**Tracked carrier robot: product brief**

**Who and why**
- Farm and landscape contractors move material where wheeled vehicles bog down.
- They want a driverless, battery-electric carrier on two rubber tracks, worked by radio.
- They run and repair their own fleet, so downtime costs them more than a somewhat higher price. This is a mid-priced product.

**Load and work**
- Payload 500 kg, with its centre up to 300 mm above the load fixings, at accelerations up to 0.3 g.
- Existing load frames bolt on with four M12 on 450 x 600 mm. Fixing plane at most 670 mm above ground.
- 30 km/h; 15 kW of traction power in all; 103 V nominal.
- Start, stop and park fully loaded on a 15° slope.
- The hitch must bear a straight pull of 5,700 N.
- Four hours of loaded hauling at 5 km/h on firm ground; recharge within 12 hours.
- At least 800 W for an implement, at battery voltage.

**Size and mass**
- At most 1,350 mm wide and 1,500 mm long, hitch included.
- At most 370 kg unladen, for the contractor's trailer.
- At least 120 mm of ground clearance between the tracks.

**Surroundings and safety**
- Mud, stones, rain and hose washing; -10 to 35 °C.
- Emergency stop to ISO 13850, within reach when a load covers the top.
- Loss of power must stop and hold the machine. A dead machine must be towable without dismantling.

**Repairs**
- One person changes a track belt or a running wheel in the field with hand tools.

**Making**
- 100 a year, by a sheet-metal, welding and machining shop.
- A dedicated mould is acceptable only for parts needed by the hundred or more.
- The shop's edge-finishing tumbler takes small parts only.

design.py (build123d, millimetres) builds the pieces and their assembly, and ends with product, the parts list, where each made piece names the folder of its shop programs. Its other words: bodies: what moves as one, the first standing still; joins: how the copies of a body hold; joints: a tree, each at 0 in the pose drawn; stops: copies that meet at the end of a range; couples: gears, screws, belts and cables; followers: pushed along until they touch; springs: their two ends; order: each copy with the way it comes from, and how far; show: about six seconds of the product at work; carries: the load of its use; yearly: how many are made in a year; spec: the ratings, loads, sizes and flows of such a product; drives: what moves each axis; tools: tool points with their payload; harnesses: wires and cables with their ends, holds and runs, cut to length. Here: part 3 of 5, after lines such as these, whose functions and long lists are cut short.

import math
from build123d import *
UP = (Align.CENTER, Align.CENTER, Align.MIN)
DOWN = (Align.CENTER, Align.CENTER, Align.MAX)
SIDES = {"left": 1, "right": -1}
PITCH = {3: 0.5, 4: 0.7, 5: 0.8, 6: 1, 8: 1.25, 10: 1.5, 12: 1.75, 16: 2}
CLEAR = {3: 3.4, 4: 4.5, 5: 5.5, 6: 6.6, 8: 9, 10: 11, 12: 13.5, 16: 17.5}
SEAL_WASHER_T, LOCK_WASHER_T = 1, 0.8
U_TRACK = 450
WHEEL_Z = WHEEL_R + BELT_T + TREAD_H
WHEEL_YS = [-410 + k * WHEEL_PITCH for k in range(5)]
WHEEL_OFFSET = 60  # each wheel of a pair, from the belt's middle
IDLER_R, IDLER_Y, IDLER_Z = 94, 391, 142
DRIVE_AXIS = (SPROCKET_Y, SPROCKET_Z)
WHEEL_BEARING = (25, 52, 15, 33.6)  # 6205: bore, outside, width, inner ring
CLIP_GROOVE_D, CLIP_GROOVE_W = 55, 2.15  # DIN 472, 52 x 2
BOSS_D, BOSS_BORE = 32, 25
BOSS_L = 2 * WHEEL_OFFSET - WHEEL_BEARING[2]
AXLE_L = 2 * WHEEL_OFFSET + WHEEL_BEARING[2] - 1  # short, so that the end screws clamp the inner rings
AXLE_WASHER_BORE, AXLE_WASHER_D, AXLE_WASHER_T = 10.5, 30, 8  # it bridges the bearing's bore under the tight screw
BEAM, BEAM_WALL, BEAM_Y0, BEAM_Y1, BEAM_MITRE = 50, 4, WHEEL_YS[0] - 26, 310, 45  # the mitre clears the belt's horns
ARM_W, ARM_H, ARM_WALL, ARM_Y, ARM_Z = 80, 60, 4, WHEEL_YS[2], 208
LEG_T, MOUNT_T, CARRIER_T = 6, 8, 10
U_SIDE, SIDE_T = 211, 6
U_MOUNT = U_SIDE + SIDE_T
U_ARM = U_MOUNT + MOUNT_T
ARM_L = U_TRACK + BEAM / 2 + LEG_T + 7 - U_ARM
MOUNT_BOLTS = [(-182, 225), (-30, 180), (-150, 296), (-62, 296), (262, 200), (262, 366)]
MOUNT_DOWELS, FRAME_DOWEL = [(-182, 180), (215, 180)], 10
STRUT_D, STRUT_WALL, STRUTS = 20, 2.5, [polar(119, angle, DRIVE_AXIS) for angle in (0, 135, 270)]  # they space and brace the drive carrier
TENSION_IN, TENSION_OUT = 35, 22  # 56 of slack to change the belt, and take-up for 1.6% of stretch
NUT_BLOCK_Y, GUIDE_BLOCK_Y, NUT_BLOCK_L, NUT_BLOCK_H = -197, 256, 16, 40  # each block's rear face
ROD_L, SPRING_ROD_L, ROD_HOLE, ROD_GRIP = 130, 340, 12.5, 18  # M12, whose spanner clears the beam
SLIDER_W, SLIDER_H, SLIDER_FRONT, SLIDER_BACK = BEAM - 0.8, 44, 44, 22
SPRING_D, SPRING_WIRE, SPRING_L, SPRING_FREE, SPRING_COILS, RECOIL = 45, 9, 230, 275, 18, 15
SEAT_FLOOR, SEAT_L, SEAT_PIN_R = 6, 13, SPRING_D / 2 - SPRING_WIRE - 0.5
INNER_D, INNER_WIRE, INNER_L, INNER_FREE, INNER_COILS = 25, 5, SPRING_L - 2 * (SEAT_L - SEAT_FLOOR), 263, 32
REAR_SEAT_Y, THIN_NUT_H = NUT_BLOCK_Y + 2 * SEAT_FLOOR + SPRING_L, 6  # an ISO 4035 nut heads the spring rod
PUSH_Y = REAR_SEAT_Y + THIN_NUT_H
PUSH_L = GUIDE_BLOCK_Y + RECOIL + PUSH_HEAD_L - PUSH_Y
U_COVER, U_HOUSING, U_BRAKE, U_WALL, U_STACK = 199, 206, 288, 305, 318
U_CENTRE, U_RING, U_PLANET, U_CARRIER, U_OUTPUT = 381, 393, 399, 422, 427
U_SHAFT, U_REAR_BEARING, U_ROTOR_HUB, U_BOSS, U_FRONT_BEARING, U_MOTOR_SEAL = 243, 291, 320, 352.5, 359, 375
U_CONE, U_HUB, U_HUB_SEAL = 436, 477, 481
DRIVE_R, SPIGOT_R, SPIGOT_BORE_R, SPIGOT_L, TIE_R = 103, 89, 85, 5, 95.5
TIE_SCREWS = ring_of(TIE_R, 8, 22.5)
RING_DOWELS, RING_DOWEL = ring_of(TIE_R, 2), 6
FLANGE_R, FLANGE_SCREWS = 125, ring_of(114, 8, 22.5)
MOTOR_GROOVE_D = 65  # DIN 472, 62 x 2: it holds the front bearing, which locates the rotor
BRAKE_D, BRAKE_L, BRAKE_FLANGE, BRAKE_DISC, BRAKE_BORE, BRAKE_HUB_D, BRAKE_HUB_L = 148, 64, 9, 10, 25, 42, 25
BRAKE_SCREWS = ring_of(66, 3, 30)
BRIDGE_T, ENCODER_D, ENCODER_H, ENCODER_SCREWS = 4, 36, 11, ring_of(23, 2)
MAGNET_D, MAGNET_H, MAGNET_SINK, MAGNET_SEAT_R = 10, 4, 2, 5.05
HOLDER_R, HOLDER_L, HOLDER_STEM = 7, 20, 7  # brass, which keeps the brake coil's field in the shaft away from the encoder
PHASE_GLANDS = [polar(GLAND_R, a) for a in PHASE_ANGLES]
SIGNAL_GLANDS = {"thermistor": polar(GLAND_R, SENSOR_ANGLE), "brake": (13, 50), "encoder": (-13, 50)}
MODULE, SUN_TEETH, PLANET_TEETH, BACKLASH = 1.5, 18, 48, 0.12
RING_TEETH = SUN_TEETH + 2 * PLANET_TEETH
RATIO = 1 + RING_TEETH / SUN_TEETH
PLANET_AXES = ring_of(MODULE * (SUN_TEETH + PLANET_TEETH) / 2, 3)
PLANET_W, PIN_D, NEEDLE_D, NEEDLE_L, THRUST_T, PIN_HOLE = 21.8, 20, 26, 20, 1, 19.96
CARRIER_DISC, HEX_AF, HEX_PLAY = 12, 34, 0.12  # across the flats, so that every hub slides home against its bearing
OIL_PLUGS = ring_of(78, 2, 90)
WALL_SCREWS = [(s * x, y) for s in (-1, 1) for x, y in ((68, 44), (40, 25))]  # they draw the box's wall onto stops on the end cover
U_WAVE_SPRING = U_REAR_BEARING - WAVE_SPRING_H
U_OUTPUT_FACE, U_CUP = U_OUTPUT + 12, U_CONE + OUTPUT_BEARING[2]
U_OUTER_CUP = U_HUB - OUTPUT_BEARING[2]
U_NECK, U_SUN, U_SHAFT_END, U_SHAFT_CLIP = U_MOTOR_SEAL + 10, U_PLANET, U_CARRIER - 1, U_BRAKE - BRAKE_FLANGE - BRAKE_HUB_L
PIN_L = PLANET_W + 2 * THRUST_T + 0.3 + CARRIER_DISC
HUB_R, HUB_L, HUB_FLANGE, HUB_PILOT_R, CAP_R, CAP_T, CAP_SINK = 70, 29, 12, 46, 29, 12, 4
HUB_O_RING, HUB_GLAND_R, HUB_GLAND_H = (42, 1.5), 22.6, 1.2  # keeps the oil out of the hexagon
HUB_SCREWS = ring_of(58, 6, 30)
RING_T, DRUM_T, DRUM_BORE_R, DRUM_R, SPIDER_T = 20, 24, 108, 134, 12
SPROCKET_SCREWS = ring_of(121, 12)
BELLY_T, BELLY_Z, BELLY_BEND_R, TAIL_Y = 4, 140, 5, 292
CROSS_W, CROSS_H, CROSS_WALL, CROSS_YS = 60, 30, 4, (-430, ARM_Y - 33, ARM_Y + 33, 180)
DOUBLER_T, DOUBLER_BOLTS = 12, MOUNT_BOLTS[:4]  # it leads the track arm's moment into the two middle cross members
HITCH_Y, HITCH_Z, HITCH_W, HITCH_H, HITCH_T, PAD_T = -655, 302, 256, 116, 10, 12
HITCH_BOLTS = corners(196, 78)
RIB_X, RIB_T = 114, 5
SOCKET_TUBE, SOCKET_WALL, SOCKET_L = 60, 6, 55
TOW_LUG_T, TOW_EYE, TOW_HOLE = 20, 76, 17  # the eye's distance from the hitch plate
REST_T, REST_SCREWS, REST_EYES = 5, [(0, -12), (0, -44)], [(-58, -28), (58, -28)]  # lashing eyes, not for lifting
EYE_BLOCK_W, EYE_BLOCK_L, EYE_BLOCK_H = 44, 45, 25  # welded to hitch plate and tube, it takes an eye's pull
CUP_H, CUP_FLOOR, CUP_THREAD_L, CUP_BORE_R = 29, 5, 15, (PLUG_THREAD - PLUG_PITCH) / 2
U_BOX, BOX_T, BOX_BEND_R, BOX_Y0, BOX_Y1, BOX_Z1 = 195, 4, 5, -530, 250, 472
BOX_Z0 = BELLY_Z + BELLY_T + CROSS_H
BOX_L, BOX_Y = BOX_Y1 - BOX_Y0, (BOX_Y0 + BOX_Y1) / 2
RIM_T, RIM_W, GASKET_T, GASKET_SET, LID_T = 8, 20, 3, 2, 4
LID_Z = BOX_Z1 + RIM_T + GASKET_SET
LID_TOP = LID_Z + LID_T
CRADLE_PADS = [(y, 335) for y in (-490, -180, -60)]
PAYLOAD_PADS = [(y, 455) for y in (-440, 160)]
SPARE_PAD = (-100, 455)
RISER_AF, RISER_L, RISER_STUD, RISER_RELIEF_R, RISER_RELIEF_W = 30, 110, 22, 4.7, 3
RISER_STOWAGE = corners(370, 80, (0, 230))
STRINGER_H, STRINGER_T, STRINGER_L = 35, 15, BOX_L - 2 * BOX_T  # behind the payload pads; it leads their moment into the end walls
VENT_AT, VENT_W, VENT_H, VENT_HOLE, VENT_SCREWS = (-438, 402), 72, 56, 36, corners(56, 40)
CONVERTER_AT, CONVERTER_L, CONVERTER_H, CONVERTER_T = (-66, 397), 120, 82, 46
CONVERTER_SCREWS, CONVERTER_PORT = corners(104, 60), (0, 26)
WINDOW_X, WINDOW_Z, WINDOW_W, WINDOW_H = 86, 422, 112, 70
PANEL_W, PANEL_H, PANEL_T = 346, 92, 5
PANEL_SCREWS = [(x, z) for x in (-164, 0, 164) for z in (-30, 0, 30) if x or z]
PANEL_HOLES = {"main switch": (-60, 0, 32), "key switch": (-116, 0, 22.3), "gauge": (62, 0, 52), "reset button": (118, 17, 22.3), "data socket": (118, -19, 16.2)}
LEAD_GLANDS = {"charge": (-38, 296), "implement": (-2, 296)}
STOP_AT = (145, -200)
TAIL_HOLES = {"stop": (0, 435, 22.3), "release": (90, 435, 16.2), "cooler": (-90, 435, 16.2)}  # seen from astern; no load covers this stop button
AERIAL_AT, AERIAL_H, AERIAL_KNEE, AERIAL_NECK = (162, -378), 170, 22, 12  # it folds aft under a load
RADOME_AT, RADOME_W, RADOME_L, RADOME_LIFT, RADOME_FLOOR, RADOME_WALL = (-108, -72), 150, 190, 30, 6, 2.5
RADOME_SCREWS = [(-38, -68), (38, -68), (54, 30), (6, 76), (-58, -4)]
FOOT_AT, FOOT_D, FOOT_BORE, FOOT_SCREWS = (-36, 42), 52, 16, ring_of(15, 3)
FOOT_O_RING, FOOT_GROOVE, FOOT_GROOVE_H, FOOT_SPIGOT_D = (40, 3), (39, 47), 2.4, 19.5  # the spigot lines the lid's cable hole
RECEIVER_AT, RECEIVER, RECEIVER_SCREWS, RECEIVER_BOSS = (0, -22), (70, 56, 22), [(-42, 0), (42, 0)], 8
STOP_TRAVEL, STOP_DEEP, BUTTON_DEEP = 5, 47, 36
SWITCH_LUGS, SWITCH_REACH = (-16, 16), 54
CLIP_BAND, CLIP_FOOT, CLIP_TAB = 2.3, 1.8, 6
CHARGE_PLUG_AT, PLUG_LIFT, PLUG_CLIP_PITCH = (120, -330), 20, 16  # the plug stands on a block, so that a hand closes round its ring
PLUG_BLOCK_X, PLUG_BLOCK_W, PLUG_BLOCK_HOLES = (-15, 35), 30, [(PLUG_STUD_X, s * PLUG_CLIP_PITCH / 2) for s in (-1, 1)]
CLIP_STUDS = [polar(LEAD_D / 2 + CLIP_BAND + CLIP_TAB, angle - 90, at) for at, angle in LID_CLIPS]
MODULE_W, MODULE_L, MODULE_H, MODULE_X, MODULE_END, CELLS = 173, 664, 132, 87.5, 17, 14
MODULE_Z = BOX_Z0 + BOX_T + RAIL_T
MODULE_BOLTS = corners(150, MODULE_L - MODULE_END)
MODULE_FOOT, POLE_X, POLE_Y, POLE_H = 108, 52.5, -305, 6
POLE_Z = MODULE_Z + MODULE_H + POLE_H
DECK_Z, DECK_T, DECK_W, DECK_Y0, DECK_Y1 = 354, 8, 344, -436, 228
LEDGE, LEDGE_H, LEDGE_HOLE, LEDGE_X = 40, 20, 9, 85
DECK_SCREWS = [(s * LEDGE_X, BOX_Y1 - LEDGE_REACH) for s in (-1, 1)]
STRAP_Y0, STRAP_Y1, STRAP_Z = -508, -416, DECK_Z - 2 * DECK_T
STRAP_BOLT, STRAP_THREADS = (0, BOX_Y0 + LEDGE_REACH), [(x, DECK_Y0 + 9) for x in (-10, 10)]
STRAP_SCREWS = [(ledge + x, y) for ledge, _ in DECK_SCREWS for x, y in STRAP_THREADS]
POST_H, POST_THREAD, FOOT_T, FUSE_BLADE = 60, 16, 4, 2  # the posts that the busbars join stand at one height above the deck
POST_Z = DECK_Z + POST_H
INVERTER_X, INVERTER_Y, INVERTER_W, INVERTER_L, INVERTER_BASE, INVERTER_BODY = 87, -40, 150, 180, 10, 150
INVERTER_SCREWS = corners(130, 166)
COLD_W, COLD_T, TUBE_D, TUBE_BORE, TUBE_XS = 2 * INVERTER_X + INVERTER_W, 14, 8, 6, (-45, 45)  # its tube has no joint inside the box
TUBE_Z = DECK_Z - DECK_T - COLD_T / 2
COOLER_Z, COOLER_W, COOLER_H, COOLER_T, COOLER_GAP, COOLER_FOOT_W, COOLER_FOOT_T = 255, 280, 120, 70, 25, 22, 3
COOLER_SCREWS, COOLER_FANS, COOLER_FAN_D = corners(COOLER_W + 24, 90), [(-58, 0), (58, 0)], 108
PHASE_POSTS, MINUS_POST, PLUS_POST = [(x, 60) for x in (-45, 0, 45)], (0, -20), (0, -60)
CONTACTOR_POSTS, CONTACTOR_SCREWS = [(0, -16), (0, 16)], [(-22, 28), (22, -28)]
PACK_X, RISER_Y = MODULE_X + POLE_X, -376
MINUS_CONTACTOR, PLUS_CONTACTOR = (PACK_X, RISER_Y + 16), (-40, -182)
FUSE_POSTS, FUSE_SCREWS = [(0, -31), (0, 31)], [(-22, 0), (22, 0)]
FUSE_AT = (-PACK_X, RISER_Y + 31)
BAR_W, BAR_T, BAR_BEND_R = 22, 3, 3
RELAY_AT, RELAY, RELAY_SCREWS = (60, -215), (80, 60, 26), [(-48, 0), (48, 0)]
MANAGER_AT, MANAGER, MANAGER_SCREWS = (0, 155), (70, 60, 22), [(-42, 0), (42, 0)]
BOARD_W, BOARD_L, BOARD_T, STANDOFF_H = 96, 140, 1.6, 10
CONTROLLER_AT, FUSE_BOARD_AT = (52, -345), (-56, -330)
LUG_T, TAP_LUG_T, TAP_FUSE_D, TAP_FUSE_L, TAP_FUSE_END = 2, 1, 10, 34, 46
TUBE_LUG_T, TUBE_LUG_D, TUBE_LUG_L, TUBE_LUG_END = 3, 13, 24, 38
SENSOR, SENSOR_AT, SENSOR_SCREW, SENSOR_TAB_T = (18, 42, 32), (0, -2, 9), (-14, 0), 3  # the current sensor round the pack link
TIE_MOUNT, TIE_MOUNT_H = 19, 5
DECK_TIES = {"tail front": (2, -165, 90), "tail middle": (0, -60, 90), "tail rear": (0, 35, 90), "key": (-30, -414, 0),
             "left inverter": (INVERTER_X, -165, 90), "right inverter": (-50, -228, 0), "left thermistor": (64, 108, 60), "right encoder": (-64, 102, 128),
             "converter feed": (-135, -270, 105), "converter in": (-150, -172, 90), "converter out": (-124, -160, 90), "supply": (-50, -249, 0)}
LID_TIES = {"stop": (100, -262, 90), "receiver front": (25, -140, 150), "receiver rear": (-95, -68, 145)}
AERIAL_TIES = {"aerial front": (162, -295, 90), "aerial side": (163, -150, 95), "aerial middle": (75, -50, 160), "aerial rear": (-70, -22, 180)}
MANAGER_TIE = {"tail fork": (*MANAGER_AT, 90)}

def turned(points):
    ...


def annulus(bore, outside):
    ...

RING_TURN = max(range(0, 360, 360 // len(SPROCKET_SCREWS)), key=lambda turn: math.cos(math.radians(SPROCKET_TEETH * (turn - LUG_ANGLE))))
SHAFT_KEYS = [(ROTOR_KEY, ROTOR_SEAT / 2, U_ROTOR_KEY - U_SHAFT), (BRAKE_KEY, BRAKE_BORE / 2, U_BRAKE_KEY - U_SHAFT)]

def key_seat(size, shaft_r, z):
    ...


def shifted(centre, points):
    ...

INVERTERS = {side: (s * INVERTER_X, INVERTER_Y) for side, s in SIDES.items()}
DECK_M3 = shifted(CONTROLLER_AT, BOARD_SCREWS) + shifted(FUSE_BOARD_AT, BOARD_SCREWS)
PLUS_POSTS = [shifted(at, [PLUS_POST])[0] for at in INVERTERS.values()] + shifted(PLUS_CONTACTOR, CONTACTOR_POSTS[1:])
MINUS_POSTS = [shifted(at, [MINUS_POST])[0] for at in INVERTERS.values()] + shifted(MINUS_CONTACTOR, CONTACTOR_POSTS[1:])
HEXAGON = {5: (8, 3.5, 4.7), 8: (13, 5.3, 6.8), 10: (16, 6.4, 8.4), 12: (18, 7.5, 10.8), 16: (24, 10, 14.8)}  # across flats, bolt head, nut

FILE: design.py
CAP_HEAD = {3: (5.5, 2.5), 5: (8.5, 4), 6: (10, 5), 8: (13, 6), 10: (16, 8)}  # diameter, key
BUTTON_HEAD = {5: (9.5, 2.75, 3), 6: (10.5, 3.3, 4), 8: (14, 4.4, 5)}  # diameter, height, key


def hexagon(flats, z=0):
    with BuildSketch(Plane.XY.offset(z)) as shape:
        RegularPolygon(flats / 2, 6, major_radius=False)
    return shape.sketch


def socket_screw(d, length, head, key):
    top = max(z for _, z, *_ in head)
    with BuildPart() as screw:
        revolve(turned([(0, -length), (d / 2, -length, 0.1 * d), *head, (0, top)]), Axis.Z)
        extrude(hexagon(key, top), amount=-0.55 * key, mode=Mode.SUBTRACT)
    return screw.part


def cap_screw(d, length):
    across, key = CAP_HEAD[d]
    return socket_screw(d, length, [(d / 2, 0), (across / 2, 0), (across / 2, d, 0.1 * d)], key)


def button_screw(d, length):
    across, high, key = BUTTON_HEAD[d]
    return socket_screw(d, length, [(d / 2, 0), (across / 2, 0), (across / 2, 0.2 * high), (0.39 * across, 0.68 * high), (0.24 * across, high)], key)


def countersunk_screw(d, length):
    return socket_screw(d, length, [(d / 2, -0.62 * d), (1.12 * d, 0)], 0.6 * d)


def set_screw(d, length):
    return socket_screw(d, length, [(d / 2, 0)], d / 2)


def tapping_screw(d, length):
    return socket_screw(d, length, [(d / 2, 0), (0.95 * d, 0), (0.95 * d, 0.7 * d, 1)], 2.5)


def hex_bolt(d, length):
    flats, high, _ = HEXAGON[d]
    with BuildPart() as bolt:
        extrude(hexagon(flats), amount=high)
        revolve(turned([(0, 0), (0.6 * flats, 0), (0.6 * flats, high, 0.12 * flats), (0, high)]), Axis.Z, mode=Mode.INTERSECT)
        revolve(turned([(0, -length), (d / 2, -length, 0.6), (d / 2, 0), (0, 0)]), Axis.Z)
    return bolt.part


def nut(d, flats, high, collar=0):
    with BuildPart() as body:
        extrude(hexagon(flats), amount=high)
        if collar:
            Cylinder(0.46 * flats, high + collar, align=UP)
        Hole(d / 2)
    return body.part


def lock_nut(d):
    return nut(d, HEXAGON[d][0], HEXAGON[d][2], 0.3 * d)


def plain_ring(bore, outside, high):
    with BuildPart() as ring:
        extrude(annulus(bore, outside), amount=high)
    return ring.part


def raceway(r, wide, deep):
    return [(r, 0.28 * wide), (r - deep, 0.44 * wide), (r - deep, 0.56 * wide), (r, 0.72 * wide)] if deep else []


def inner_ring(bore, outside, wide, shoulder, groove=0):
    with BuildPart() as ring:
        revolve(turned([(bore / 2, 0, 0.6), (shoulder / 2, 0), *raceway(shoulder / 2, wide, groove), (shoulder / 2, wide), (bore / 2, wide, 0.6)]), Axis.Z)
    return ring.part


def outer_ring(bore, outside, wide, shoulder, groove=0):
    lip, race = shoulder / 2 + 0.05, outside / 2 - 4
    with BuildPart() as ring:
        revolve(turned([(lip, 0.3), (race, 0.3), (race, 0), (outside / 2, 0, 0.6), (outside / 2, wide, 0.6), (race, wide), (race, wide - 0.3), (lip, wide - 0.3),
                        *raceway(lip, wide, groove)[::-1]]), Axis.Z)
    return ring.part


INTERNAL_CIRCLIP_T = 2  # ring thickness
INTERNAL_CIRCLIP_HOLE = 2.5  # plier holes
INTERNAL_CIRCLIP_GAP = 7.6  # gap between the lugs, fitted
WHEEL_CIRCLIP, MOTOR_CIRCLIP = (CLIP_GROOVE_D, 4.7, 6.7), (MOTOR_GROOVE_D, 5.5, 7.3)  # groove, width opposite the gap, height of the lugs


def internal_circlip(groove, wide, lug_h):
    outer = groove / 2  # it presses on the groove's floor
    reach, across = outer - lug_h + INTERNAL_CIRCLIP_HOLE, INTERNAL_CIRCLIP_GAP / 2 + INTERNAL_CIRCLIP_HOLE  # a plier hole from the middle of the ring, and of the gap
    turn = math.asin(across / reach)
    with BuildPart() as ring:
        with BuildSketch() as flat:
            Circle(outer + wide)
            with Locations((0, -0.2 * wide)):
                Circle(outer - 0.8 * wide, mode=Mode.SUBTRACT)  # off centre: the ring thins towards its lugs
            with Locations(Location((0, 0, 0), (0, 0, math.degrees(turn)))):
                with Locations((-INTERNAL_CIRCLIP_GAP / 4, -outer)):
                    Rectangle(2 * INTERNAL_CIRCLIP_HOLE + INTERNAL_CIRCLIP_GAP / 2, 2 * lug_h)
            mirror(about=Plane.YZ)
            Circle(outer, mode=Mode.INTERSECT)
            Rectangle(INTERNAL_CIRCLIP_GAP, 2 * outer, align=(Align.CENTER, Align.MAX), mode=Mode.SUBTRACT)
            fillet(flat.vertices(), 0.2 * wide)
            with Locations(*[(side * across, -reach * math.cos(turn)) for side in (-1, 1)]):
                Circle(INTERNAL_CIRCLIP_HOLE / 2, mode=Mode.SUBTRACT)  # for the pliers
        extrude(amount=INTERNAL_CIRCLIP_T)
    return ring.part


EXTERNAL_CIRCLIP_T = 1.2  # ring thickness
EXTERNAL_CIRCLIP_LUG = 4.4  # height of the lugs, across the ring
EXTERNAL_CIRCLIP_B = 3  # ring's width opposite the gap
EXTERNAL_CIRCLIP_HOLE = 2  # plier holes
EXTERNAL_CIRCLIP_WIDE = 4  # width of a lug, along the ring
EXTERNAL_CIRCLIP_GROOVE = 23.9  # groove diameter
EXTERNAL_CIRCLIP_GAP = 4.2  # gap between the lugs, fitted


def make_external_circlip_ring():
    inner = EXTERNAL_CIRCLIP_GROOVE / 2  # it sits on the groove's floor
    across = EXTERNAL_CIRCLIP_GAP / 2 + EXTERNAL_CIRCLIP_WIDE / 2  # from the middle to a plier hole
    with BuildPart() as ring:
        with BuildSketch() as flat:
            with Locations((0, 0.2 * EXTERNAL_CIRCLIP_B)):
                Circle(inner + 0.8 * EXTERNAL_CIRCLIP_B)  # off centre: the ring thins towards its lugs
            with Locations((-across, -0.6 * inner), (across, -0.6 * inner)):
                Rectangle(EXTERNAL_CIRCLIP_WIDE, inner + EXTERNAL_CIRCLIP_LUG, align=(Align.CENTER, Align.MAX))
            Circle(inner + EXTERNAL_CIRCLIP_LUG, mode=Mode.INTERSECT)
            Circle(inner, mode=Mode.SUBTRACT)
            Rectangle(EXTERNAL_CIRCLIP_GAP, inner + 2 * EXTERNAL_CIRCLIP_LUG, align=(Align.CENTER, Align.MAX), mode=Mode.SUBTRACT)
            fillet(flat.vertices(), 0.15 * EXTERNAL_CIRCLIP_B)
            down = math.sqrt((inner + EXTERNAL_CIRCLIP_LUG - EXTERNAL_CIRCLIP_HOLE) ** 2 - across**2)
            with Locations((-across, -down), (across, -down)):
                Circle(EXTERNAL_CIRCLIP_HOLE / 2, mode=Mode.SUBTRACT)  # for the pliers
        extrude(amount=EXTERNAL_CIRCLIP_T)
    return ring.part


def shaft_seal(bore, outside, wide):
    """The air side lies on z = 0."""
    r, rim = bore / 2, outside / 2
    with BuildPart() as seal:
        revolve(turned([(r, 0), (rim, 0, 0.5), (rim, wide, 0.5), (rim - 2.5, wide), (rim - 2.5, 2), (r + 3, 2), (r + 3, wide - 0.5), (r + 1.5, wide - 0.5),
                        (r, wide - 2), (r + 1.4, 2), (r, 0.6)]), Axis.Z)
    return seal.part


def o_ring(bore, cord):
    with BuildPart() as ring:
        Torus((bore + cord) / 2, cord / 2)
    return ring.part


def dowel(d, length):
    with BuildPart() as pin:
        revolve(turned([(0, 0), (d / 2, 0, 0.5), (d / 2, length, 0.5), (0, length)]), Axis.Z)
    return pin.part


def parallel_key(wide, high, long, _):
    with BuildPart() as key:
        with BuildSketch():
            SlotOverall(long, wide)
        extrude(amount=high)
    return key.part


def gland(thread, flats, high, tail, cable):
    """Brass cable gland, tightened on its cable."""
    with BuildPart() as body:
        revolve(turned([(0, -tail), (thread / 2, -tail, 0.6), (thread / 2, 0), (0.47 * flats, 0), (0.47 * flats, high, 0.15 * flats), (0, high)]), Axis.Z)
        extrude(hexagon(flats), amount=0.24 * high)
        extrude(hexagon(flats, 0.32 * high), amount=0.35 * high)
        revolve(turned([(0, -tail), (thread / 2 - 2, -tail), (thread / 2 - 2, 0.4 * high), (cable / 2, 0.6 * high), (cable / 2, high), (0, high)]), Axis.Z, mode=Mode.SUBTRACT)
    return body.part


def p_clip(d):
    """Rubber-lined clip: the cable runs along y, and the stud stands at +x."""
    r = d / 2 + CLIP_BAND
    with BuildPart() as clip:
        with BuildSketch(Plane.XZ):
            Rectangle(r + CLIP_TAB + 6, CLIP_FOOT, align=(Align.MIN, Align.MIN))
            with Locations((0, r)):
                Circle(r)
                Circle(d / 2, mode=Mode.SUBTRACT)
        extrude(amount=7, both=True)
        with Locations((r + CLIP_TAB, 0)):
            Hole(CLEAR[6] / 2)
    return clip.part


def tie_mount():
    """The bundle runs along x, over the bridge."""
    with BuildPart() as mount:
        Box(TIE_MOUNT, TIE_MOUNT, 2, align=UP)
        Box(10, 8, TIE_MOUNT_H, align=UP)
        with Locations((0, 0, 2)):
            Box(5, 8, 1.7, align=UP, mode=Mode.SUBTRACT)
    return mount.part


def standoff():
    with BuildPart() as post:
        extrude(hexagon(5.5), amount=STANDOFF_H)
        Cylinder(3 / 2, 6, align=DOWN)
        with Locations((0, 0, STANDOFF_H)):
            Hole(3 / 2, 7)
    return post.part


def weld_stud(length):
    with BuildPart() as stud:
        revolve(turned([(0, 0), (3.25, 0), (3.25, 0.8), (2.5, 0.8), (2.5, length, 0.5), (0, length)]), Axis.Z)
    return stud.part


def threaded_rod(d, length):
    with BuildPart() as rod:
        revolve(turned([(0, -length), (d / 2, -length, 0.6), (d / 2, 0, 0.6), (0, 0)]), Axis.Z)
    return rod.part


def screw_plug():
    return socket_screw(10, 8, [(5, 0), (7, 0), (7, 3, 0.5)], 5)


# ---------------------------------------------------------------- where the copies go, and in which order
PLACES, BODIES, JOINS, JOINTS, COUPLES, FOLLOWERS, SPRINGS, STOPS, DRIVES = {}, {"hull": []}, [], [], [], [], [], [], []
X, Y, Z = Vector(1, 0, 0), Vector(0, 1, 0), Vector(0, 0, 1)


def copy_of(piece, place, body="hull"):
    PLACES.setdefault(piece, []).append(place)
    name = f"{piece}-{len(PLACES[piece])}"
    BODIES.setdefault(body, []).append(name)
    return name


def join(how, first, *others):
    JOINS.extend([first, other, how] for other in others)


def latest(piece):
    return f"{piece}-{len(PLACES[piece])}"


def lock(tapped, screws):
    """Medium-strength thread locker, which a spanner undoes."""
    join("glue", tapped, *screws)


def hinge(name, on, point, **more):
    JOINTS.append({"name": name, "type": "hinge", "on": on, "moves": name, "at": list(point), "axis": [1, 0, 0], **more})


class Bench:
    """The steps of one assembly. A step gives the way from which its copies come, and how far."""

    def __init__(self, name):
        self.name, self.steps = name, []

    def step(self, names, way=None, travel=0, **more):
        self.steps.append({"put": names, **({"from": list(way), "travel": travel} if travel else {}), **more})
        return names

    def put(self, piece, place, way=None, travel=0, body="hull", **more):
        return self.step([copy_of(piece, place, body)], way, travel, **more)[0]

    def each(self, piece, places, travel, body="hull", lowered=0):
        """Copies that come in side by side along their own z axis, after being lowered so far."""
        names, way = [copy_of(piece, place, body) for place in places], places[0].z_axis.direction
        return self.step(names, path=[list(way * travel), [0, 0, lowered]]) if lowered else self.step(names, way, travel)

    def add(self, other, way=None, travel=0, **more):
        self.steps.append({"group": other.name, "steps": other.steps})
        self.step([f"@{other.name}"], way, travel, **more)


def across(s, u, y, z, way=1):
    """A place on side s whose z axis points outward (way = -1: inward), with y up."""
    return Location(Plane((s * u, y, z), (0, s * way, 0), (s * way, 0, 0)))


def fore(x, y, z, way=1):
    """A place whose z axis points to the nose (way = -1: to the tail), with y up."""
    return Location(Plane((x, y, z), (way, 0, 0), (0, -way, 0)))


def upright(s, u, thick, y=0):
    """The place of a plate that is drawn in (y, z), with its inner face at u."""
    return Location(Plane.YZ.offset(u if s > 0 else -u - thick)) * Pos(y, 0)


def on(place, points, z=0):
    return [place * Pos(x, y, z) for x, y in points]


FLIP, LENGTHWISE = Rot(0, 180, 0), Rot(0, 0, 90)


def under(place, points, z=0):
    return [spot * FLIP for spot in on(place, points, z)]


def build_cradle():
    bench = Bench("cradle")
    belly = bench.put("Belly plate", LENGTHWISE)
    members = [bench.put("Cross member", across(1, 0, y, BOX_Z0 - CROSS_H / 2), Z, 40) for y in CROSS_YS]
    join("weld", belly, *members)  # MAG fillet welds throughout
    tail = fore(0, TAIL_Y - BELLY_T, 0)
    join("weld", belly, *bench.each("Weld nut M12", on(tail, RISER_STOWAGE), 20), *bench.each("Weld nut M6", on(tail * Pos(0, COOLER_Z), COOLER_SCREWS), 20))
    sides, threads = {}, {}
    for side, s in SIDES.items():
        flank = Bench(f"{side} cradle side")
        sides[s] = flank.put("Cradle side", upright(s, U_SIDE, SIDE_T))
        doubler = flank.put("Cradle doubler", upright(s, U_SIDE - DOUBLER_T, DOUBLER_T), -s * X, 20)
        nuts = flank.each("Weld nut M12", [across(s, U_SIDE, *bolt, -1) for bolt in MOUNT_BOLTS if bolt not in DOUBLER_BOLTS], 20)
        join("weld", sides[s], doubler, *nuts)
        threads[s] = [doubler] * len(DOUBLER_BOLTS) + nuts
        bench.add(flank, s * X, 30)
        join("weld", doubler, belly, *members[1:3])
        join("weld", sides[s], belly, *members)
    nose = bench.put("Nose plate", LENGTHWISE, Z, 200)
    join("weld", nose, *sides.values())
    ribs = [bench.put("Nose rib", upright(s, RIB_X, RIB_T), -Y, 60) for s in SIDES.values()]
    join("weld", nose, *ribs)
    join("weld", bench.put("Hitch pad", fore(0, HITCH_Y + PAD_T, HITCH_Z), -Y, 20), *ribs)
    return bench, sides, threads


def build_box():
    bench = Bench("box")
    shell = bench.put("Box shell", Location())  # TIG welded, tight all round
    join("weld", shell, *bench.each("Battery rail", [Pos(0, BOX_Y + y, BOX_Z0 + BOX_T) for _, y in MODULE_BOLTS[:2]], 320))
    stringers = [bench.put("Wall stringer", across(s, U_BOX - BOX_T, BOX_Y, BOX_Z1 - STRINGER_H / 2, -1), Z, 50) for s in SIDES.values()]
    join("weld", shell, *stringers)
    for piece, y, way, top in (("Box front", BOX_Y0 + BOX_T, 1, STRAP_Z), ("Box back", BOX_Y1 - BOX_T, -1, DECK_Z - DECK_T)):
        end = Bench(piece.lower())
        wall = end.put(piece, fore(0, y, 0, way))
        ledges = [Pos(x, y + way * LEDGE / 2, top - LEDGE_H) * Rot(0, 0, 90 - 90 * way) for x, _ in DECK_SCREWS]
        join("weld", wall, *end.step([copy_of("Deck ledge", place) for place in ledges], way * Y, 20))
        bench.add(end, -way * Y, 60)
        join("weld", wall, shell, *stringers)
    join("weld", bench.put("Box rim", Pos(0, 0, BOX_Z1), Z, 20), shell, "Box front-1", "Box back-1")
    pads, spots = {}, [*CRADLE_PADS, *PAYLOAD_PADS, SPARE_PAD]
    for s in SIDES.values():
        pads[s] = dict(zip(spots, bench.each("Box pad", [across(s, U_BOX, y, z) for y, z in spots], 20)))
        join("weld", shell, *pads[s].values())
    return bench, pads


def build_track_frame(side, s):
    bench, out = Bench(f"{side} frame"), s * X
    beam = bench.put("Track beam", Location(Plane.YZ.offset(s * U_TRACK)) * Pos(0, WHEEL_Z))
    join("weld", beam, *bench.each("Axle boss", [across(s, U_TRACK, y, WHEEL_Z) for y in WHEEL_YS], BOSS_L))
    block, guide = [bench.put(piece, fore(s * U_TRACK, y, WHEEL_Z + (BEAM + NUT_BLOCK_H) / 2), Z, 20) for piece, y in (("Nut block", NUT_BLOCK_Y), ("Guide block", GUIDE_BLOCK_Y))]
    join("weld", beam, block, guide)
    legs = []
    for u, way in ((U_TRACK - BEAM / 2 - LEG_T, -out), (U_TRACK + BEAM / 2, out)):
        join("weld", bench.put("Idler fork", upright(s, u, LEG_T), way, 40), beam, guide)
        legs.append(bench.put("Frame leg", upright(s, u, LEG_T, ARM_Y), way, 40))
    join("weld", beam, *legs)
    join("weld", block, *legs)
    arm = bench.put("Track arm", across(s, U_ARM, ARM_Y, ARM_Z), -out, 100)
    carrier = bench.put("Drive carrier", upright(s, U_CENTRE - CARRIER_T, CARRIER_T), -out, 180)
    join("weld", arm, *legs, carrier)
    struts = bench.each("Carrier strut", [across(s, U_CENTRE - CARRIER_T, y, z, -1) for y, z in STRUTS], 20)
    join("weld", carrier, *struts)
    mount = bench.put("Mount plate", upright(s, U_MOUNT, MOUNT_T), -out, 20)
    join("weld", mount, arm, *struts)
    join("weld", bench.put("Frame gusset", fore(s * U_ARM, ARM_Y + s * LEG_T / 2, ARM_Z + ARM_H / 2, s), Z, 220), arm, mount)
    return bench, arm


def motor_bearing(place, body):
    return [copy_of("Motor bearing inner", place, body), copy_of("Motor bearing outer", place)]


def build_rotor(side, at, out):
    bench, body = Bench(f"{side} rotor"), f"{side} rotor"
    shaft = bench.put("Rotor shaft", at(U_SHAFT), body=body)
    bench.each("Rotor key", [at(U_SHAFT) * key_seat(*SHAFT_KEYS[0]).location], 15, body)
    hub = bench.put("Rotor hub", at(U_ROTOR_HUB), -out, 150, body)
    join("press", shaft, hub)  # shrunk on
    magnets = bench.put("Motor rotor", at(U_STACK), -out, 150, body)
    join("glue", hub, magnets)
    join("press", shaft, bench.step(motor_bearing(at(U_REAR_BEARING), body), -out, 90)[0])
    holder = bench.put("Magnet holder", at(U_SHAFT) * FLIP, -out, 15, body)
    join("glue", holder, shaft, bench.put("Encoder magnet", at(U_SHAFT - HOLDER_L + MAGNET_SINK) * FLIP, -out, 10, body))
    return bench, shaft, magnets


def build_output(side, at, out):
    bench, body = Bench(f"{side} output"), f"{side} sprocket"
    carrier = bench.put("Planet carrier", at(U_CARRIER), body=body)
    planets = {}
    for k, axis in enumerate(PLANET_AXES, 1):
        name, there = f"{side} planet {k}", lambda u: at(u) * Pos(*axis)
        planet = Bench(name)
        planets[name] = planet.put("Planet gear", there(U_PLANET) * Rot(0, 0, 180 / PLANET_TEETH), body=name)
        join("press", planets[name], planet.put("Needle bearing", there(U_PLANET + (PLANET_W - NEEDLE_L) / 2), out, 30, name))
        hinge(name, body, there(U_PLANET).position)
        bench.put("Thrust washer", there(U_CARRIER - THRUST_T), -out, 40, body)
        bench.add(planet, -out, 40)
        bench.put("Thrust washer", there(U_CARRIER + CARRIER_DISC - PIN_L), -out, 20, body)
        join("press", carrier, bench.put("Planet pin", there(U_CARRIER + CARRIER_DISC - PIN_L), -out, 45, body))
    join("press", carrier, bench.put("Output cone", at(U_CUP) * FLIP, out, 70, body))
    bench.put("Cone spacer", at(U_CUP), out, 50, body)
    snout = Bench(f"{side} output housing")
    housing = snout.put("Output housing", at(U_OUTPUT))
    join("press", housing, snout.put("Output cup", at(U_CUP) * FLIP, -out, 40), snout.put("Output cup", at(U_OUTER_CUP), out, 40))
    snout.put("O-ring", at(U_OUTPUT - SPIGOT_L / 2), -out, 10)
    snout.put("Vent plug", at(U_OUTPUT_FACE) * Pos(*OIL_PLUGS[0]), out, 60)  # the finished drive is filled here with 150 ml of gear oil
    snout.put("Drain plug", at(U_OUTPUT_FACE) * Pos(*OIL_PLUGS[1]), out, 60)
    bench.add(snout, out, 90)
    join("press", carrier, bench.put("Output cone", at(U_OUTER_CUP), out, 50, body))
    join("press", housing, bench.put("Output seal", at(U_HUB_SEAL + 8) * FLIP, out, 30))
    return bench, planets


def build_drive(side, s):
    bench, out, rotor_body = Bench(f"{side} drive"), s * X, f"{side} rotor"
    at = lambda u: across(s, u, *DRIVE_AXIS)
    hinge(f"{side} sprocket", "hull", at(U_TRACK).position)
    hinge(rotor_body, "hull", at(U_ROTOR_HUB).position)
    housing = bench.put("Motor housing", at(U_HOUSING))
    stator, _ = bench.step([copy_of("Stator stack", at(U_STACK)), copy_of("Stator windings", at(U_STACK))], out, 80)
    join("glue", housing, stator)  # heat-curing epoxy, set at 120 C, so that the housing grips the bond at every working temperature
    bench.put("Wave spring", at(U_WAVE_SPRING), out, 100)
    rotor, shaft, magnets = build_rotor(side, at, out)
    bench.add(rotor, out, 160)
    middle = Bench(f"{side} centre plate")
    plate = middle.put("Centre plate", at(U_CENTRE))
    join("press", plate, *middle.each("Ring dowel", on(at(U_CENTRE + 1), RING_DOWELS), 30))
    middle.put("O-ring", at(U_CENTRE - SPIGOT_L / 2), -out, 30)
    middle.put("O-ring", at(U_RING + SPIGOT_L / 2), out, 20)
    inner, outer = middle.step(motor_bearing(at(U_FRONT_BEARING), rotor_body), -out, 30)
    join("press", plate, outer)
    middle.put("Motor circlip", at(U_FRONT_BEARING) * FLIP, -out, 20)
    bench.add(middle, out, 80)
    join("press", shaft, inner)  # by a sleeve through the seal's seat
    join("press", plate, bench.put("Motor seal", at(U_MOTOR_SEAL), out, 50))
    ring = bench.put("Ring gear", at(U_RING), out, 40)
    output, planets = build_output(side, at, out)
    bench.add(output, out, 40)
    lock(housing, bench.each("Cap screw M6x70", on(at(U_OUTPUT_FACE), TIE_SCREWS), 80))
    bench.put("Brake key", at(U_SHAFT) * key_seat(*SHAFT_KEYS[1]).location, body=rotor_body, path=[[0, 10 * s, 0], [-90 * s, 0, 0]])
    bench.step([copy_of("Brake body", at(U_BRAKE) * FLIP), copy_of("Brake rotor", at(U_BRAKE - BRAKE_FLANGE) * Rot(180, 0, 0), rotor_body)], -out, 100)
    bench.put("Shaft circlip", at(U_SHAFT_CLIP) * FLIP, -out, 60, rotor_body)
    sensor, u_bridge = Bench(f"{side} encoder"), U_BRAKE - BRAKE_L - BRIDGE_T
    bridge = sensor.put("Encoder bridge", at(u_bridge))
    sensor.put("Encoder", at(u_bridge) * FLIP, -out, 10)
    lock(bridge, sensor.each("Cap screw M3x6", under(at(u_bridge - 3), ENCODER_SCREWS), 20))
    bench.add(sensor, -out, 30)
    lock(housing, bench.each("Cap screw M6x80", under(at(u_bridge), BRAKE_SCREWS), 105))
    tail = Bench(f"{side} end cover")
    tail.put("End cover", at(U_COVER))
    tail.put("O-ring", at(U_HOUSING + SPIGOT_L / 2), out, 10)
    tail.each("Gland M16", under(at(U_COVER), PHASE_GLANDS), 10)
    tail.each("Gland M12", under(at(U_COVER), SIGNAL_GLANDS.values()), 30)
    bench.add(tail, -out, 10)
    lock(housing, bench.each("Countersunk screw M4x16", under(at(U_COVER), TIE_SCREWS), 45))
    for name, planet in planets.items():
        COUPLES.append({"follows": name, "drive": f"{side} sprocket", "ratio": -RING_TEETH / PLANET_TEETH, "between": [planet, ring], "planet": True})
    COUPLES.append({"follows": rotor_body, "drive": f"{side} sprocket", "ratio": RATIO, "between": [shaft, planet], "planet": True})
    # 24 and 72 N m through 7.33 : 1 at 97%; 450 rpm is 30 km/h. Full power empties the pack in half an hour and warms the housing by 65 K; the thermistor guards the winding.
    DRIVES.append({"joint": f"{side} sprocket", "by": [stator, magnets], "rated": 170, "peak": 500, "speed": 2700, "brake": True})
    return bench


def build_sprocket(side, s):
    bench, out, body = Bench(f"{side} sprocket"), s * X, f"{side} sprocket"
    at = lambda u: across(s, u, *DRIVE_AXIS) * Rot(0, 0, 90 - 90 * s)
    in_mesh = Rot(0, 0, s * RING_TURN)
    u_drum = U_TRACK - DRUM_T / 2
    u_spider = u_drum + DRUM_T + RING_T
    hub = bench.put("Sprocket hub", at(U_HUB), body=body)
    bench.put("Hub O-ring", at(U_HUB + HUB_GLAND_H / 2), -out, 10, body)
    bench.put("Sprocket spider", at(u_spider), -out, 20, body)
    lock(hub, bench.each("Cap screw M10x25", under(at(u_spider), HUB_SCREWS), 35, body))
    ring = bench.put("Sprocket ring", at(u_drum + DRUM_T) * in_mesh, -out, 20, body)
    bench.each("Ring sleeve", under(at(u_spider), SPROCKET_SCREWS[::2]), 25, body)
    drum = bench.put("Sprocket drum", at(u_drum), -out, 20, body)
    lock(drum, bench.each("Cap screw M10x50", on(at(u_spider + SPIDER_T), SPROCKET_SCREWS[::2]), 70, body))
    bench.put("Sprocket ring", at(u_drum - RING_T) * in_mesh, -out, 20, body)
    bench.each("Ring sleeve", under(at(u_drum), SPROCKET_SCREWS[1::2]), 25, body)
    bench.each("Washer M10", under(at(u_drum - RING_T), SPROCKET_SCREWS[1::2]), 10, body)
    lock(drum, bench.each("Bolt M10x40", under(at(u_drum - RING_T - 2), SPROCKET_SCREWS[1::2]), 45, body))
    return bench, ring


def fit_spring_pack(robot, side, s):
    pack, recoil, x = Bench(f"{side} spring pack"), f"{side} recoil", s * U_TRACK
    ahead, astern = lambda y: fore(x, y, IDLER_Z), lambda y: fore(x, y, IDLER_Z, -1)
    pack.put("Spring seat", astern(NUT_BLOCK_Y))
    for piece, y, length in (("Inner recoil spring", NUT_BLOCK_Y + SEAT_L, INNER_L), ("Recoil spring", NUT_BLOCK_Y + SEAT_FLOOR, SPRING_L)):
        spring = pack.put(piece, astern(y), Y, length + 10)
        SPRINGS.append({"copy": spring, "from": ["hull", [x, y, IDLER_Z]], "to": [recoil, [x, y + length, IDLER_Z]]})
    pack.put("Spring seat", ahead(REAR_SEAT_Y), Y, 30, recoil)
    robot.add(pack, path=[[0, 140, 0], [0, 0, 150]])
    rod = robot.put("Spring rod", astern(PUSH_Y + ROD_GRIP), -Y, SPRING_ROD_L, recoil)
    lock(rod, [robot.put("Thin nut M12", astern(REAR_SEAT_Y), Y, 40, recoil)])
    y_washer = NUT_BLOCK_Y - NUT_BLOCK_L
    washer = robot.put("Washer M12", ahead(y_washer), -Y, 80, recoil)
    robot.put("Nut M12", ahead(y_washer - 2.5), -Y, 80, recoil)  # it draws the springs down from their free length, out of the sprocket's way
    robot.put("Thin nut M12", ahead(y_washer - 2.5 - HEXAGON[12][2]), -Y, 80, recoil)
    STOPS.append({"joint": recoil, "at": 0, "between": [washer, latest("Nut block")]})


def fit_tensioner(robot, side, s):
    body, recoil, nut_body, x = f"{side} tensioner", f"{side} recoil", f"{side} tension nut", s * U_TRACK
    astern = lambda y: fore(x, y, IDLER_Z, -1)
    y_nut, nut_h = PUSH_Y + PUSH_L, HEXAGON[12][2]
    bar = robot.put("Push bar", astern(PUSH_Y), Y, 400, recoil)
    lock(bar, [latest("Spring rod")])
    adjuster = Bench(f"{side} adjuster")
    slider = adjuster.put("Idler slider", across(1, x, IDLER_Y, IDLER_Z), body=body)
    rod = adjuster.put("Tension rod", astern(IDLER_Y - SLIDER_FRONT + ROD_GRIP), -Y, 30, body)
    lock(slider, [rod])
    jam = adjuster.put("Thin nut M12", astern(y_nut + nut_h), -Y, 70, nut_body)
    tension_nut = adjuster.put("Nut M12", astern(y_nut), -Y, 70, nut_body)
    robot.add(adjuster, Y, 220)
    sleeve = robot.put("Idler sleeve", across(s, U_TRACK, IDLER_Y, IDLER_Z), s * X, BOSS_L, body)
    lock(slider, [robot.put("Set screw M6x10", Pos(x, IDLER_Y, IDLER_Z + BOSS_BORE / 2 + 10), Z, 20, body)])
    turns = 360 / PITCH[12]
    for name, travel in ((recoil, [-RECOIL, 0]), (body, [-TENSION_IN, TENSION_OUT])):
        JOINTS.append({"name": name, "type": "slide", "on": "hull", "moves": name, "at": [x, IDLER_Y, IDLER_Z], "axis": [0, 1, 0], "range": travel})
    JOINTS.append({"name": nut_body, "type": "screw", "on": body, "moves": nut_body, "at": [x, y_nut, IDLER_Z], "axis": [0, -1, 0],
                   "pitch": PITCH[12], "range": [-TENSION_IN * turns, TENSION_OUT * turns], "holds_by": [jam, rod]})
    FOLLOWERS.append({"joint": body, "between": [tension_nut, bar], "toward": -1})  # the belt's pull keeps the nut on the bar's head
    STOPS.extend({"joint": body, "at": end, "between": [sleeve, latest("Idler fork")]} for end in (-TENSION_IN, TENSION_OUT))
    STOPS.append({"joint": recoil, "at": -RECOIL, "between": [bar, latest("Guide block")]})


def wheel_stations(side):
    return [(f"wheel {k}", "Road", y, WHEEL_Z, "hull") for k, y in enumerate(WHEEL_YS, 1)] + [("idler", "Idler", IDLER_Y, IDLER_Z, f"{side} tensioner")]


def fit_wheels(robot, side, s, axles, row, way):
    tyres, out, half = {}, s * way * X, WHEEL_BEARING[2] / 2
    for axle, (station, kind, y, z, holder) in zip(axles, wheel_stations(side)):
        name, place = f"{side} {row} {station}", across(s, U_TRACK + way * WHEEL_OFFSET, y, z, way)
        bench = Bench(name)
        hub = bench.put("Wheel hub", place, body=name)
        wheel = bench.put(f"{kind} wheel", place, out, 40, name)  # injection-moulded round the hub
        join("overmould", wheel, hub)
        tyres[name] = bench.put(f"{kind} tyre", place, body=name, in_place="poured")  # transfer-moulded onto the wheel
        join("overmould", tyres[name], wheel)
        seat = place * Pos(0, 0, -half)
        outer, _ = bench.step([copy_of("Wheel bearing outer", seat, name), copy_of("Wheel bearing inner", seat, holder)], out, 35)
        join("press", hub, outer)
        bench.put("Wheel circlip", place * Pos(0, 0, half), out, 20, name)
        robot.add(bench, out, 140)
        robot.put("Large washer M10", place * Pos(0, 0, half), out, 100, holder)
        lock(axle, [robot.put("Bolt M10x20", place * Pos(0, 0, half + AXLE_WASHER_T), out, 110, holder)])
        hinge(name, holder, place.position)
    return tyres

def fit_track(robot, side, s, cradle_side, frame_threads):
    out = s * X
    join("press", cradle_side, *robot.each("Frame dowel", [across(s, U_SIDE - 1, y, z) for y, z in MOUNT_DOWELS], 20))
    frame, arm = build_track_frame(side, s)
    robot.add(frame, out, 40)
    bolts = []
    for spots, way in ((DOUBLER_BOLTS, 300 * Z), (MOUNT_BOLTS[len(DOUBLER_BOLTS):], 80 * Y)):
        path = [list(50 * out), list(way)]
        robot.step([copy_of("Washer M12", across(s, U_ARM, *spot)) for spot in spots], path=path)
        bolts += robot.step([copy_of("Bolt M12x30", across(s, U_ARM + 2.5, *spot)) for spot in spots], path=path)
    for thread, bolt in zip(frame_threads, bolts):
        lock(thread, [bolt])
    join("press", arm, robot.put("Arm plug", across(s, U_ARM + ARM_L, ARM_Y, ARM_Z), out, 30))
    fit_spring_pack(robot, side, s)
    wall = across(s, U_BOX, *DRIVE_AXIS)
    join("glue", "Box shell-1", robot.put("Drive gasket", wall, out, 200))
    robot.each("Drive gasket stop", on(wall, WALL_SCREWS), 200)
    robot.add(build_drive(side, s), out, 330)
    lock(latest("Drive carrier"), robot.each("Cap screw M10x25", on(across(s, U_RING, *DRIVE_AXIS), FLANGE_SCREWS), 80))
    robot.each("Washer M5", under(wall, WALL_SCREWS, -BOX_T), 25, lowered=160)
    lock(latest("End cover"), robot.each("Cap screw M5x16", under(wall, WALL_SCREWS, -BOX_T - 1), 40, lowered=160))
    sprocket, ring = build_sprocket(side, s)
    robot.add(sprocket, out, 110)
    cap = across(s, U_HUB + HUB_L - CAP_SINK, *DRIVE_AXIS)
    robot.put("Hub cap", cap, out, 20, f"{side} sprocket")  # it clamps hub, cones and spacer against the carrier's shoulder
    lock(latest("Planet carrier"), [robot.put("Bolt M16x35", cap * Pos(0, 0, CAP_T), out, 40, f"{side} sprocket")])  # 200 N m
    fit_tensioner(robot, side, s)
    axles = [robot.put("Axle", across(s, U_TRACK, y, z), out, AXLE_L, holder) for *_, y, z, holder in wheel_stations(side)]
    tyres = fit_wheels(robot, side, s, axles, "inner", -1)
    belt = robot.put("Belt", Location(Plane.YZ.offset(s * U_TRACK)), in_place="wound")
    tyres |= fit_wheels(robot, side, s, axles, "outer", 1)
    COUPLES.extend({"follows": name, "drive": f"{side} sprocket", "between": [tyre_copy, ring], "belt": belt} for name, tyre_copy in tyres.items())


DECK, PANEL_Y = Pos(0, 0, DECK_Z), BOX_Y0 + BOX_T + GASKET_SET
# The bolted terminals that take ring lugs: the face under the lug, and the lugs' thickness
TERMINALS = {
    "fuse": ((*shifted(FUSE_AT, FUSE_POSTS)[1], POST_Z + BAR_T + FUSE_BLADE), LUG_T),
    **{name: ((PANEL_HOLES["main switch"][0] + x, PANEL_Y + PANEL_T + SWITCH_REACH, WINDOW_Z), LUG_T) for name, x in zip(("switch in", "switch out"), SWITCH_LUGS)},
    "PACK+": ((*shifted(PLUS_CONTACTOR, CONTACTOR_POSTS)[0], POST_Z), TUBE_LUG_T + TAP_LUG_T),
    "BUS+": ((*PLUS_POSTS[2], POST_Z + BAR_T), TAP_LUG_T),
    "PACK-": ((PACK_X, RISER_Y, POST_Z + BAR_T), TAP_LUG_T),
    "BUS-": ((*MINUS_POSTS[2], POST_Z + BAR_T), TAP_LUG_T),
    **{f"{side} {phase}": ((*post, POST_Z), LUG_T) for side, at in INVERTERS.items() for phase, post in zip("UVW", shifted(at, PHASE_POSTS))}}
TAPS = ("PACK+", "BUS+", "PACK-", "BUS-")
TERMINAL_BOLTS, TAP_FUSES, TIE_MOUNTS, STOP_CONTACTS = {}, {}, {}, {}


def stick_tie_mounts(bench, ground, ties, z, turn):
    mounts = bench.each("Tie mount", [Pos(x, y, z) * Rot(0, 0, angle) * turn for x, y, angle in ties.values()], 70)
    join("glue", ground, *mounts)
    TIE_MOUNTS.update(zip(ties, mounts))


def bolt_terminals(bench, places, travel):
    bench.each("Lock washer M8", places, travel)
    return bench.each("Bolt M8x16", [place * Pos(0, 0, LOCK_WASHER_T) for place in places], travel)


def build_deck():
    bench = Bench("deck")
    deck = bench.put("Deck", Pos(0, 0, DECK_Z - DECK_T))
    cold_plate = bench.put("Cold plate", Pos(0, 0, DECK_Z - DECK_T), -Z, 20)
    for place in on(DECK, INVERTERS.values()):
        bench.put("Inverter", place, Z, 70)
        lock(cold_plate, bench.each("Cap screw M5x30", on(place, INVERTER_SCREWS, INVERTER_BASE), 75))
    for piece, centre, screws in (("Contactor", PLUS_CONTACTOR, CONTACTOR_SCREWS), ("Contactor", MINUS_CONTACTOR, CONTACTOR_SCREWS), ("Fuse holder", FUSE_AT, FUSE_SCREWS),
                                  ("Safety relay", RELAY_AT, RELAY_SCREWS), ("Battery manager", MANAGER_AT, MANAGER_SCREWS)):
        bench.put(piece, DECK * Pos(*centre), Z, 70)
        lock(deck, bench.each("Cap screw M5x12", on(DECK * Pos(*centre), screws, FOOT_T), 75))
    standoffs = bench.each("Standoff", on(DECK, DECK_M3), 70)
    lock(deck, standoffs)
    bench.put("Controller board", DECK * Pos(*CONTROLLER_AT, STANDOFF_H), Z, 60)
    bench.put("Fuse board", DECK * Pos(*FUSE_BOARD_AT, STANDOFF_H), Z, 60)
    for post, screw in zip(standoffs, bench.each("Cap screw M3x6", on(DECK, DECK_M3, STANDOFF_H + BOARD_T), 60)):
        lock(post, [screw])
    stick_tie_mounts(bench, deck, DECK_TIES, DECK_Z, Location())
    stick_tie_mounts(bench, "Battery manager-1", MANAGER_TIE, DECK_Z + MANAGER[2], Location())
    for piece, posts in (("Plus busbar", PLUS_POSTS), ("Minus busbar", MINUS_POSTS)):
        bench.put(piece, Pos(0, 0, POST_Z), Z, 20)
        bolt_terminals(bench, on(Pos(0, 0, POST_Z + BAR_T), posts[:2]), 25)
    return bench


def build_panel():
    bench = Bench("panel")
    face = fore(0, PANEL_Y, WINDOW_Z)
    spot = {name: face * Pos(x, z) for name, (x, z, _) in PANEL_HOLES.items()}
    bench.put("Control panel", face * Pos(0, 0, -PANEL_T))
    switch = bench.put("Main switch", spot["main switch"] * Pos(0, 0, -PANEL_T), Y, 40)
    bench.put("Panel nut M30", spot["main switch"], -Y, 30)
    join("press", switch, bench.put("Main switch knob", spot["main switch"] * Pos(0, 0, 8), -Y, 20))  # knob and spindle turn a quarter turn in the switch
    for piece, name, ring in (("Key switch", "key switch", "Panel nut M22"), ("Charge gauge", "gauge", "Gauge ring"),
                              ("Reset button", "reset button", "Panel nut M22"), ("Data socket", "data socket", "Panel nut M16")):
        bench.put(piece, spot[name], -Y, 70)
        bench.put(ring, spot[name] * Pos(0, 0, -PANEL_T) * FLIP, Y, 70)
    join("glue", "Control panel-1", bench.put("Panel gasket", face, -Y, 40))
    bench.each("Gasket stop", on(face, PANEL_SCREWS), 40)
    return bench


def fit_stop_button(bench, name, place, wall):
    out = place.z_axis.direction
    body, head = bench.step([copy_of("Stop button body", place), copy_of("Stop button head", place, name)], out, 20)
    bench.put("Panel nut M22", place * Pos(0, 0, -wall) * FLIP, -out, 20)
    STOP_CONTACTS[name] = bench.put("Stop button contacts", place, -out, 20)
    join("snap", body, STOP_CONTACTS[name])
    JOINTS.append({"name": name, "type": "slide", "on": "hull", "moves": name, "at": list(place.position), "axis": list(-out),
                   "range": [0, STOP_TRAVEL], "holds_by": [body, head]})
    STOPS.append({"joint": name, "at": STOP_TRAVEL, "between": [head, body]})


def build_lid():
    bench, top = Bench("lid"), Pos(0, 0, LID_TOP)
    lid = bench.put("Lid", Pos(0, 0, LID_Z))
    join("weld", lid, *bench.each("Weld stud M5", on(top, CLIP_STUDS), 10), *bench.each("Long weld stud M5", on(top * Pos(*CHARGE_PLUG_AT), PLUG_BLOCK_HOLES), 10))
    fit_stop_button(bench, "stop button", top * Pos(*STOP_AT), LID_T)
    mast = top * Pos(*AERIAL_AT)
    foot, whip = bench.step([copy_of("Aerial foot", mast), copy_of("Aerial whip", mast, "aerial")], Z, 20)
    bench.put("Panel nut M16", mast * Pos(0, 0, -LID_T) * FLIP, -Z, 20)
    hinge("aerial", "hull", (*AERIAL_AT, LID_TOP + AERIAL_KNEE), range=[-90, 0], holds_by=[foot, whip])
    pod, base = Bench("receiver"), top * Pos(*RADOME_AT)
    floor = base * Pos(0, 0, RADOME_LIFT + RADOME_FLOOR)
    pod.put("Radome base", base)
    pod.put("Radio receiver", floor * Pos(*RECEIVER_AT, RECEIVER_BOSS), Z, 10)
    pod.each("Tapping screw", on(floor * Pos(*RECEIVER_AT), RECEIVER_SCREWS, RECEIVER_BOSS + FOOT_T), 40)
    join("glue", "Radome base-1", pod.put("Radome gasket", floor, Z, 40))
    pod.put("Foot O-ring", base * Pos(*FOOT_AT, FOOT_GROOVE_H / 2), -Z, 15)
    pod.put("Radome", floor * Pos(0, 0, GASKET_SET), Z, 40)
    pod.each("Long tapping screw", under(floor, RADOME_SCREWS, -RADOME_FLOOR), 60)
    bench.add(pod, Z, 50)
    bench.each("Long tapping screw", under(base * Pos(*FOOT_AT), FOOT_SCREWS, -LID_T), 65)
    stick_tie_mounts(bench, lid, LID_TIES | AERIAL_TIES, LID_Z, FLIP)
    return bench


def fit_electrics(robot):
    for s in SIDES.values():
        vent = across(s, U_BOX, *VENT_AT)
        robot.put("Vent", vent, s * X, 50)
        lock(latest("Vent"), robot.each("Cap screw M5x12", under(vent, VENT_SCREWS, -BOX_T), 40, lowered=130))
    converter = across(-1, U_BOX, *CONVERTER_AT)
    robot.put("Converter", converter, -X, 50)
    lock("Converter-1", robot.each("Cap screw M5x12", under(converter, CONVERTER_SCREWS, -BOX_T), 40, lowered=130))
    robot.each("Gland M20", on(fore(0, BOX_Y0, 0), LEAD_GLANDS.values()), 20)
    robot.each("Panel nut M20", under(fore(0, BOX_Y0, 0), LEAD_GLANDS.values(), -BOX_T), 20)
    back, tubes = fore(0, BOX_Y1, 0, -1), [(x, TUBE_Z) for x in TUBE_XS]
    spot = {name: (x, z) for name, (x, z, _) in TAIL_HOLES.items()}
    fit_stop_button(robot, "tail stop button", back * Pos(*spot["stop"]), BOX_T)
    robot.put("Release inlet", back * Pos(*spot["release"]), Y, 20)
    robot.put("Cooler socket", back * Pos(*spot["cooler"]), Y, 20)
    robot.each("Tube gland", on(back, tubes), 20)
    robot.each("Panel nut M16", under(back, [spot["release"], spot["cooler"], *tubes], -BOX_T), 20)


def fit_battery_and_deck(robot):
    for s in SIDES.values():
        module = Pos(s * MODULE_X, BOX_Y, MODULE_Z)
        robot.put("Battery module", module, Z, 320)
        screws = robot.each("Cap screw M6x120", on(module, MODULE_BOLTS, MODULE_FOOT), 320)
        for k in (0, 1):
            lock(f"Battery rail-{k + 1}", screws[k::2])
    straps = on(Pos(0, 0, STRAP_Z), [(x, 0) for x, _ in DECK_SCREWS])
    robot.each("Deck strap", straps, 170)
    screws = robot.each("Cap screw M8x25", [place * Pos(*STRAP_BOLT, DECK_T) for place in straps], 170)
    robot.add(build_deck(), path=[[0, -50, 0], [0, 0, 12], [0, -14, 0], [0, 0, 160]])
    for k, screw in enumerate(screws + robot.each("Cap screw M8x25", on(DECK, DECK_SCREWS), 170), 1):
        lock(f"Deck ledge-{k}", [screw])
    for k, screw in enumerate(robot.each("Cap screw M6x16", on(DECK, STRAP_SCREWS), 170)):
        lock(f"Deck strap-{k // 2 + 1}", [screw])
    poles = Pos(0, BOX_Y + POLE_Y, POLE_Z)
    robot.each("Pack riser", [Pos(s * PACK_X, 0) * LENGTHWISE for s in SIDES.values()], 180)
    bolt_terminals(robot, on(poles, [(s * PACK_X, 0) for s in SIDES.values()], BAR_T), 190)
    link = Bench("series link")  # it goes in after the risers and comes out before them, so that they are handled at 52 V
    bar = link.put("Pack link", poles)
    link.put("Current sensor", poles, X, 70)
    lock(bar, link.each("Cap screw M3x6", on(poles, [SENSOR_SCREW], BAR_T + SENSOR_TAB_T), 40))
    robot.add(link, Z, 180)
    bolt_terminals(robot, on(poles, [(s * (MODULE_X - POLE_X), 0) for s in SIDES.values()], BAR_T), 190)
    fuse = Pos(*FUSE_AT, POST_Z + BAR_T)
    robot.put("Main fuse", fuse, Z, 100)
    bolt_terminals(robot, on(fuse, FUSE_POSTS[:1], FUSE_BLADE), 100)
    robot.add(build_panel(), path=[[0, 50, 0], [0, 0, 130]])
    robot.each("Bonded seal M5", on(fore(0, BOX_Y0, WINDOW_Z), PANEL_SCREWS), 20)
    lock("Control panel-1", robot.each("Button screw M5x12", on(fore(0, BOX_Y0, WINDOW_Z), PANEL_SCREWS, SEAL_WASHER_T), 20))


def fit_hitch(robot):
    bench, face = Bench("hitch"), fore(0, HITCH_Y - HITCH_T, HITCH_Z)
    plate = bench.put("Hitch plate", fore(0, HITCH_Y, HITCH_Z))
    lug = bench.put("Tow lug", across(-1, -TOW_LUG_T / 2, HITCH_Y - HITCH_T, HITCH_Z), -Y, 20)
    tube, top = bench.put("Hitch tube", face, -Y, 110), Pos(0, HITCH_Y - HITCH_T, HITCH_Z + SOCKET_TUBE / 2 + REST_T)
    blocks = [bench.put("Eye block", top * Pos(s * (SOCKET_TUBE + EYE_BLOCK_W) / 2, -EYE_BLOCK_L / 2, -REST_T - EYE_BLOCK_H / 2) * Rot(0, 90 - 90 * s, 0), -Y, 60) for s in (-1, 1)]
    join("weld", plate, lug, tube, *blocks)
    join("weld", tube, *blocks)
    robot.add(bench, -Y, 20)
    lock("Hitch pad-1", robot.each("Bolt M12x25", on(face, HITCH_BOLTS), 40))
    robot.put("Plug rest", top * Pos(0, 0, -REST_T), Z, 50)
    for block, eye in zip(blocks, robot.each("Eye bolt", on(top, REST_EYES), 50)):
        lock(block, [eye])
    cup = top * Pos(*REST_SCREWS[1])
    robot.put("Plug cup", cup, Z, 50)
    lock("Hitch tube-1", [robot.put("Cap screw M6x12", top * Pos(*REST_SCREWS[0]), Z, 50), robot.put("Cap screw M6x16", cup * Pos(0, 0, CUP_FLOOR), Z, 50)])
    robot.put("Implement plug", cup * Pos(0, 0, CUP_H), Z, 30)
    eye = across(1, 0, HITCH_Y - HITCH_T - TOW_EYE, HITCH_Z)
    lock(robot.put("Shackle bow", eye, -Y, 50, "shackle"), [robot.put("Shackle pin", eye * Pos(0, 0, 24), X, 60, "shackle")])
    hinge("shackle", "hull", eye.position, slack=True)


def fit_tail(robot):
    wall = fore(0, TAIL_Y, 0, -1)
    cooler = wall * Pos(0, COOLER_Z)
    robot.put("Cooler", cooler, Y, 40)
    for k, screw in enumerate(robot.each("Cap screw M6x12", on(cooler, [(-x, z) for x, z in COOLER_SCREWS], COOLER_FOOT_T), 100), 1):
        lock(f"Weld nut M6-{k}", [screw])
    for k, place in enumerate(on(wall, RISER_STOWAGE), 1):
        name = f"riser {k}"
        riser = robot.put("Payload riser", place, Y, 30, name)
        JOINTS.append({"name": name, "type": "screw", "on": "hull", "moves": name, "at": list(place.position), "axis": [0, 1, 0], "pitch": PITCH[12],
                       "range": [0, 360 * RISER_STUD / PITCH[12]], "comes_out": True, "holds_by": [riser, "Belly plate-1"]})
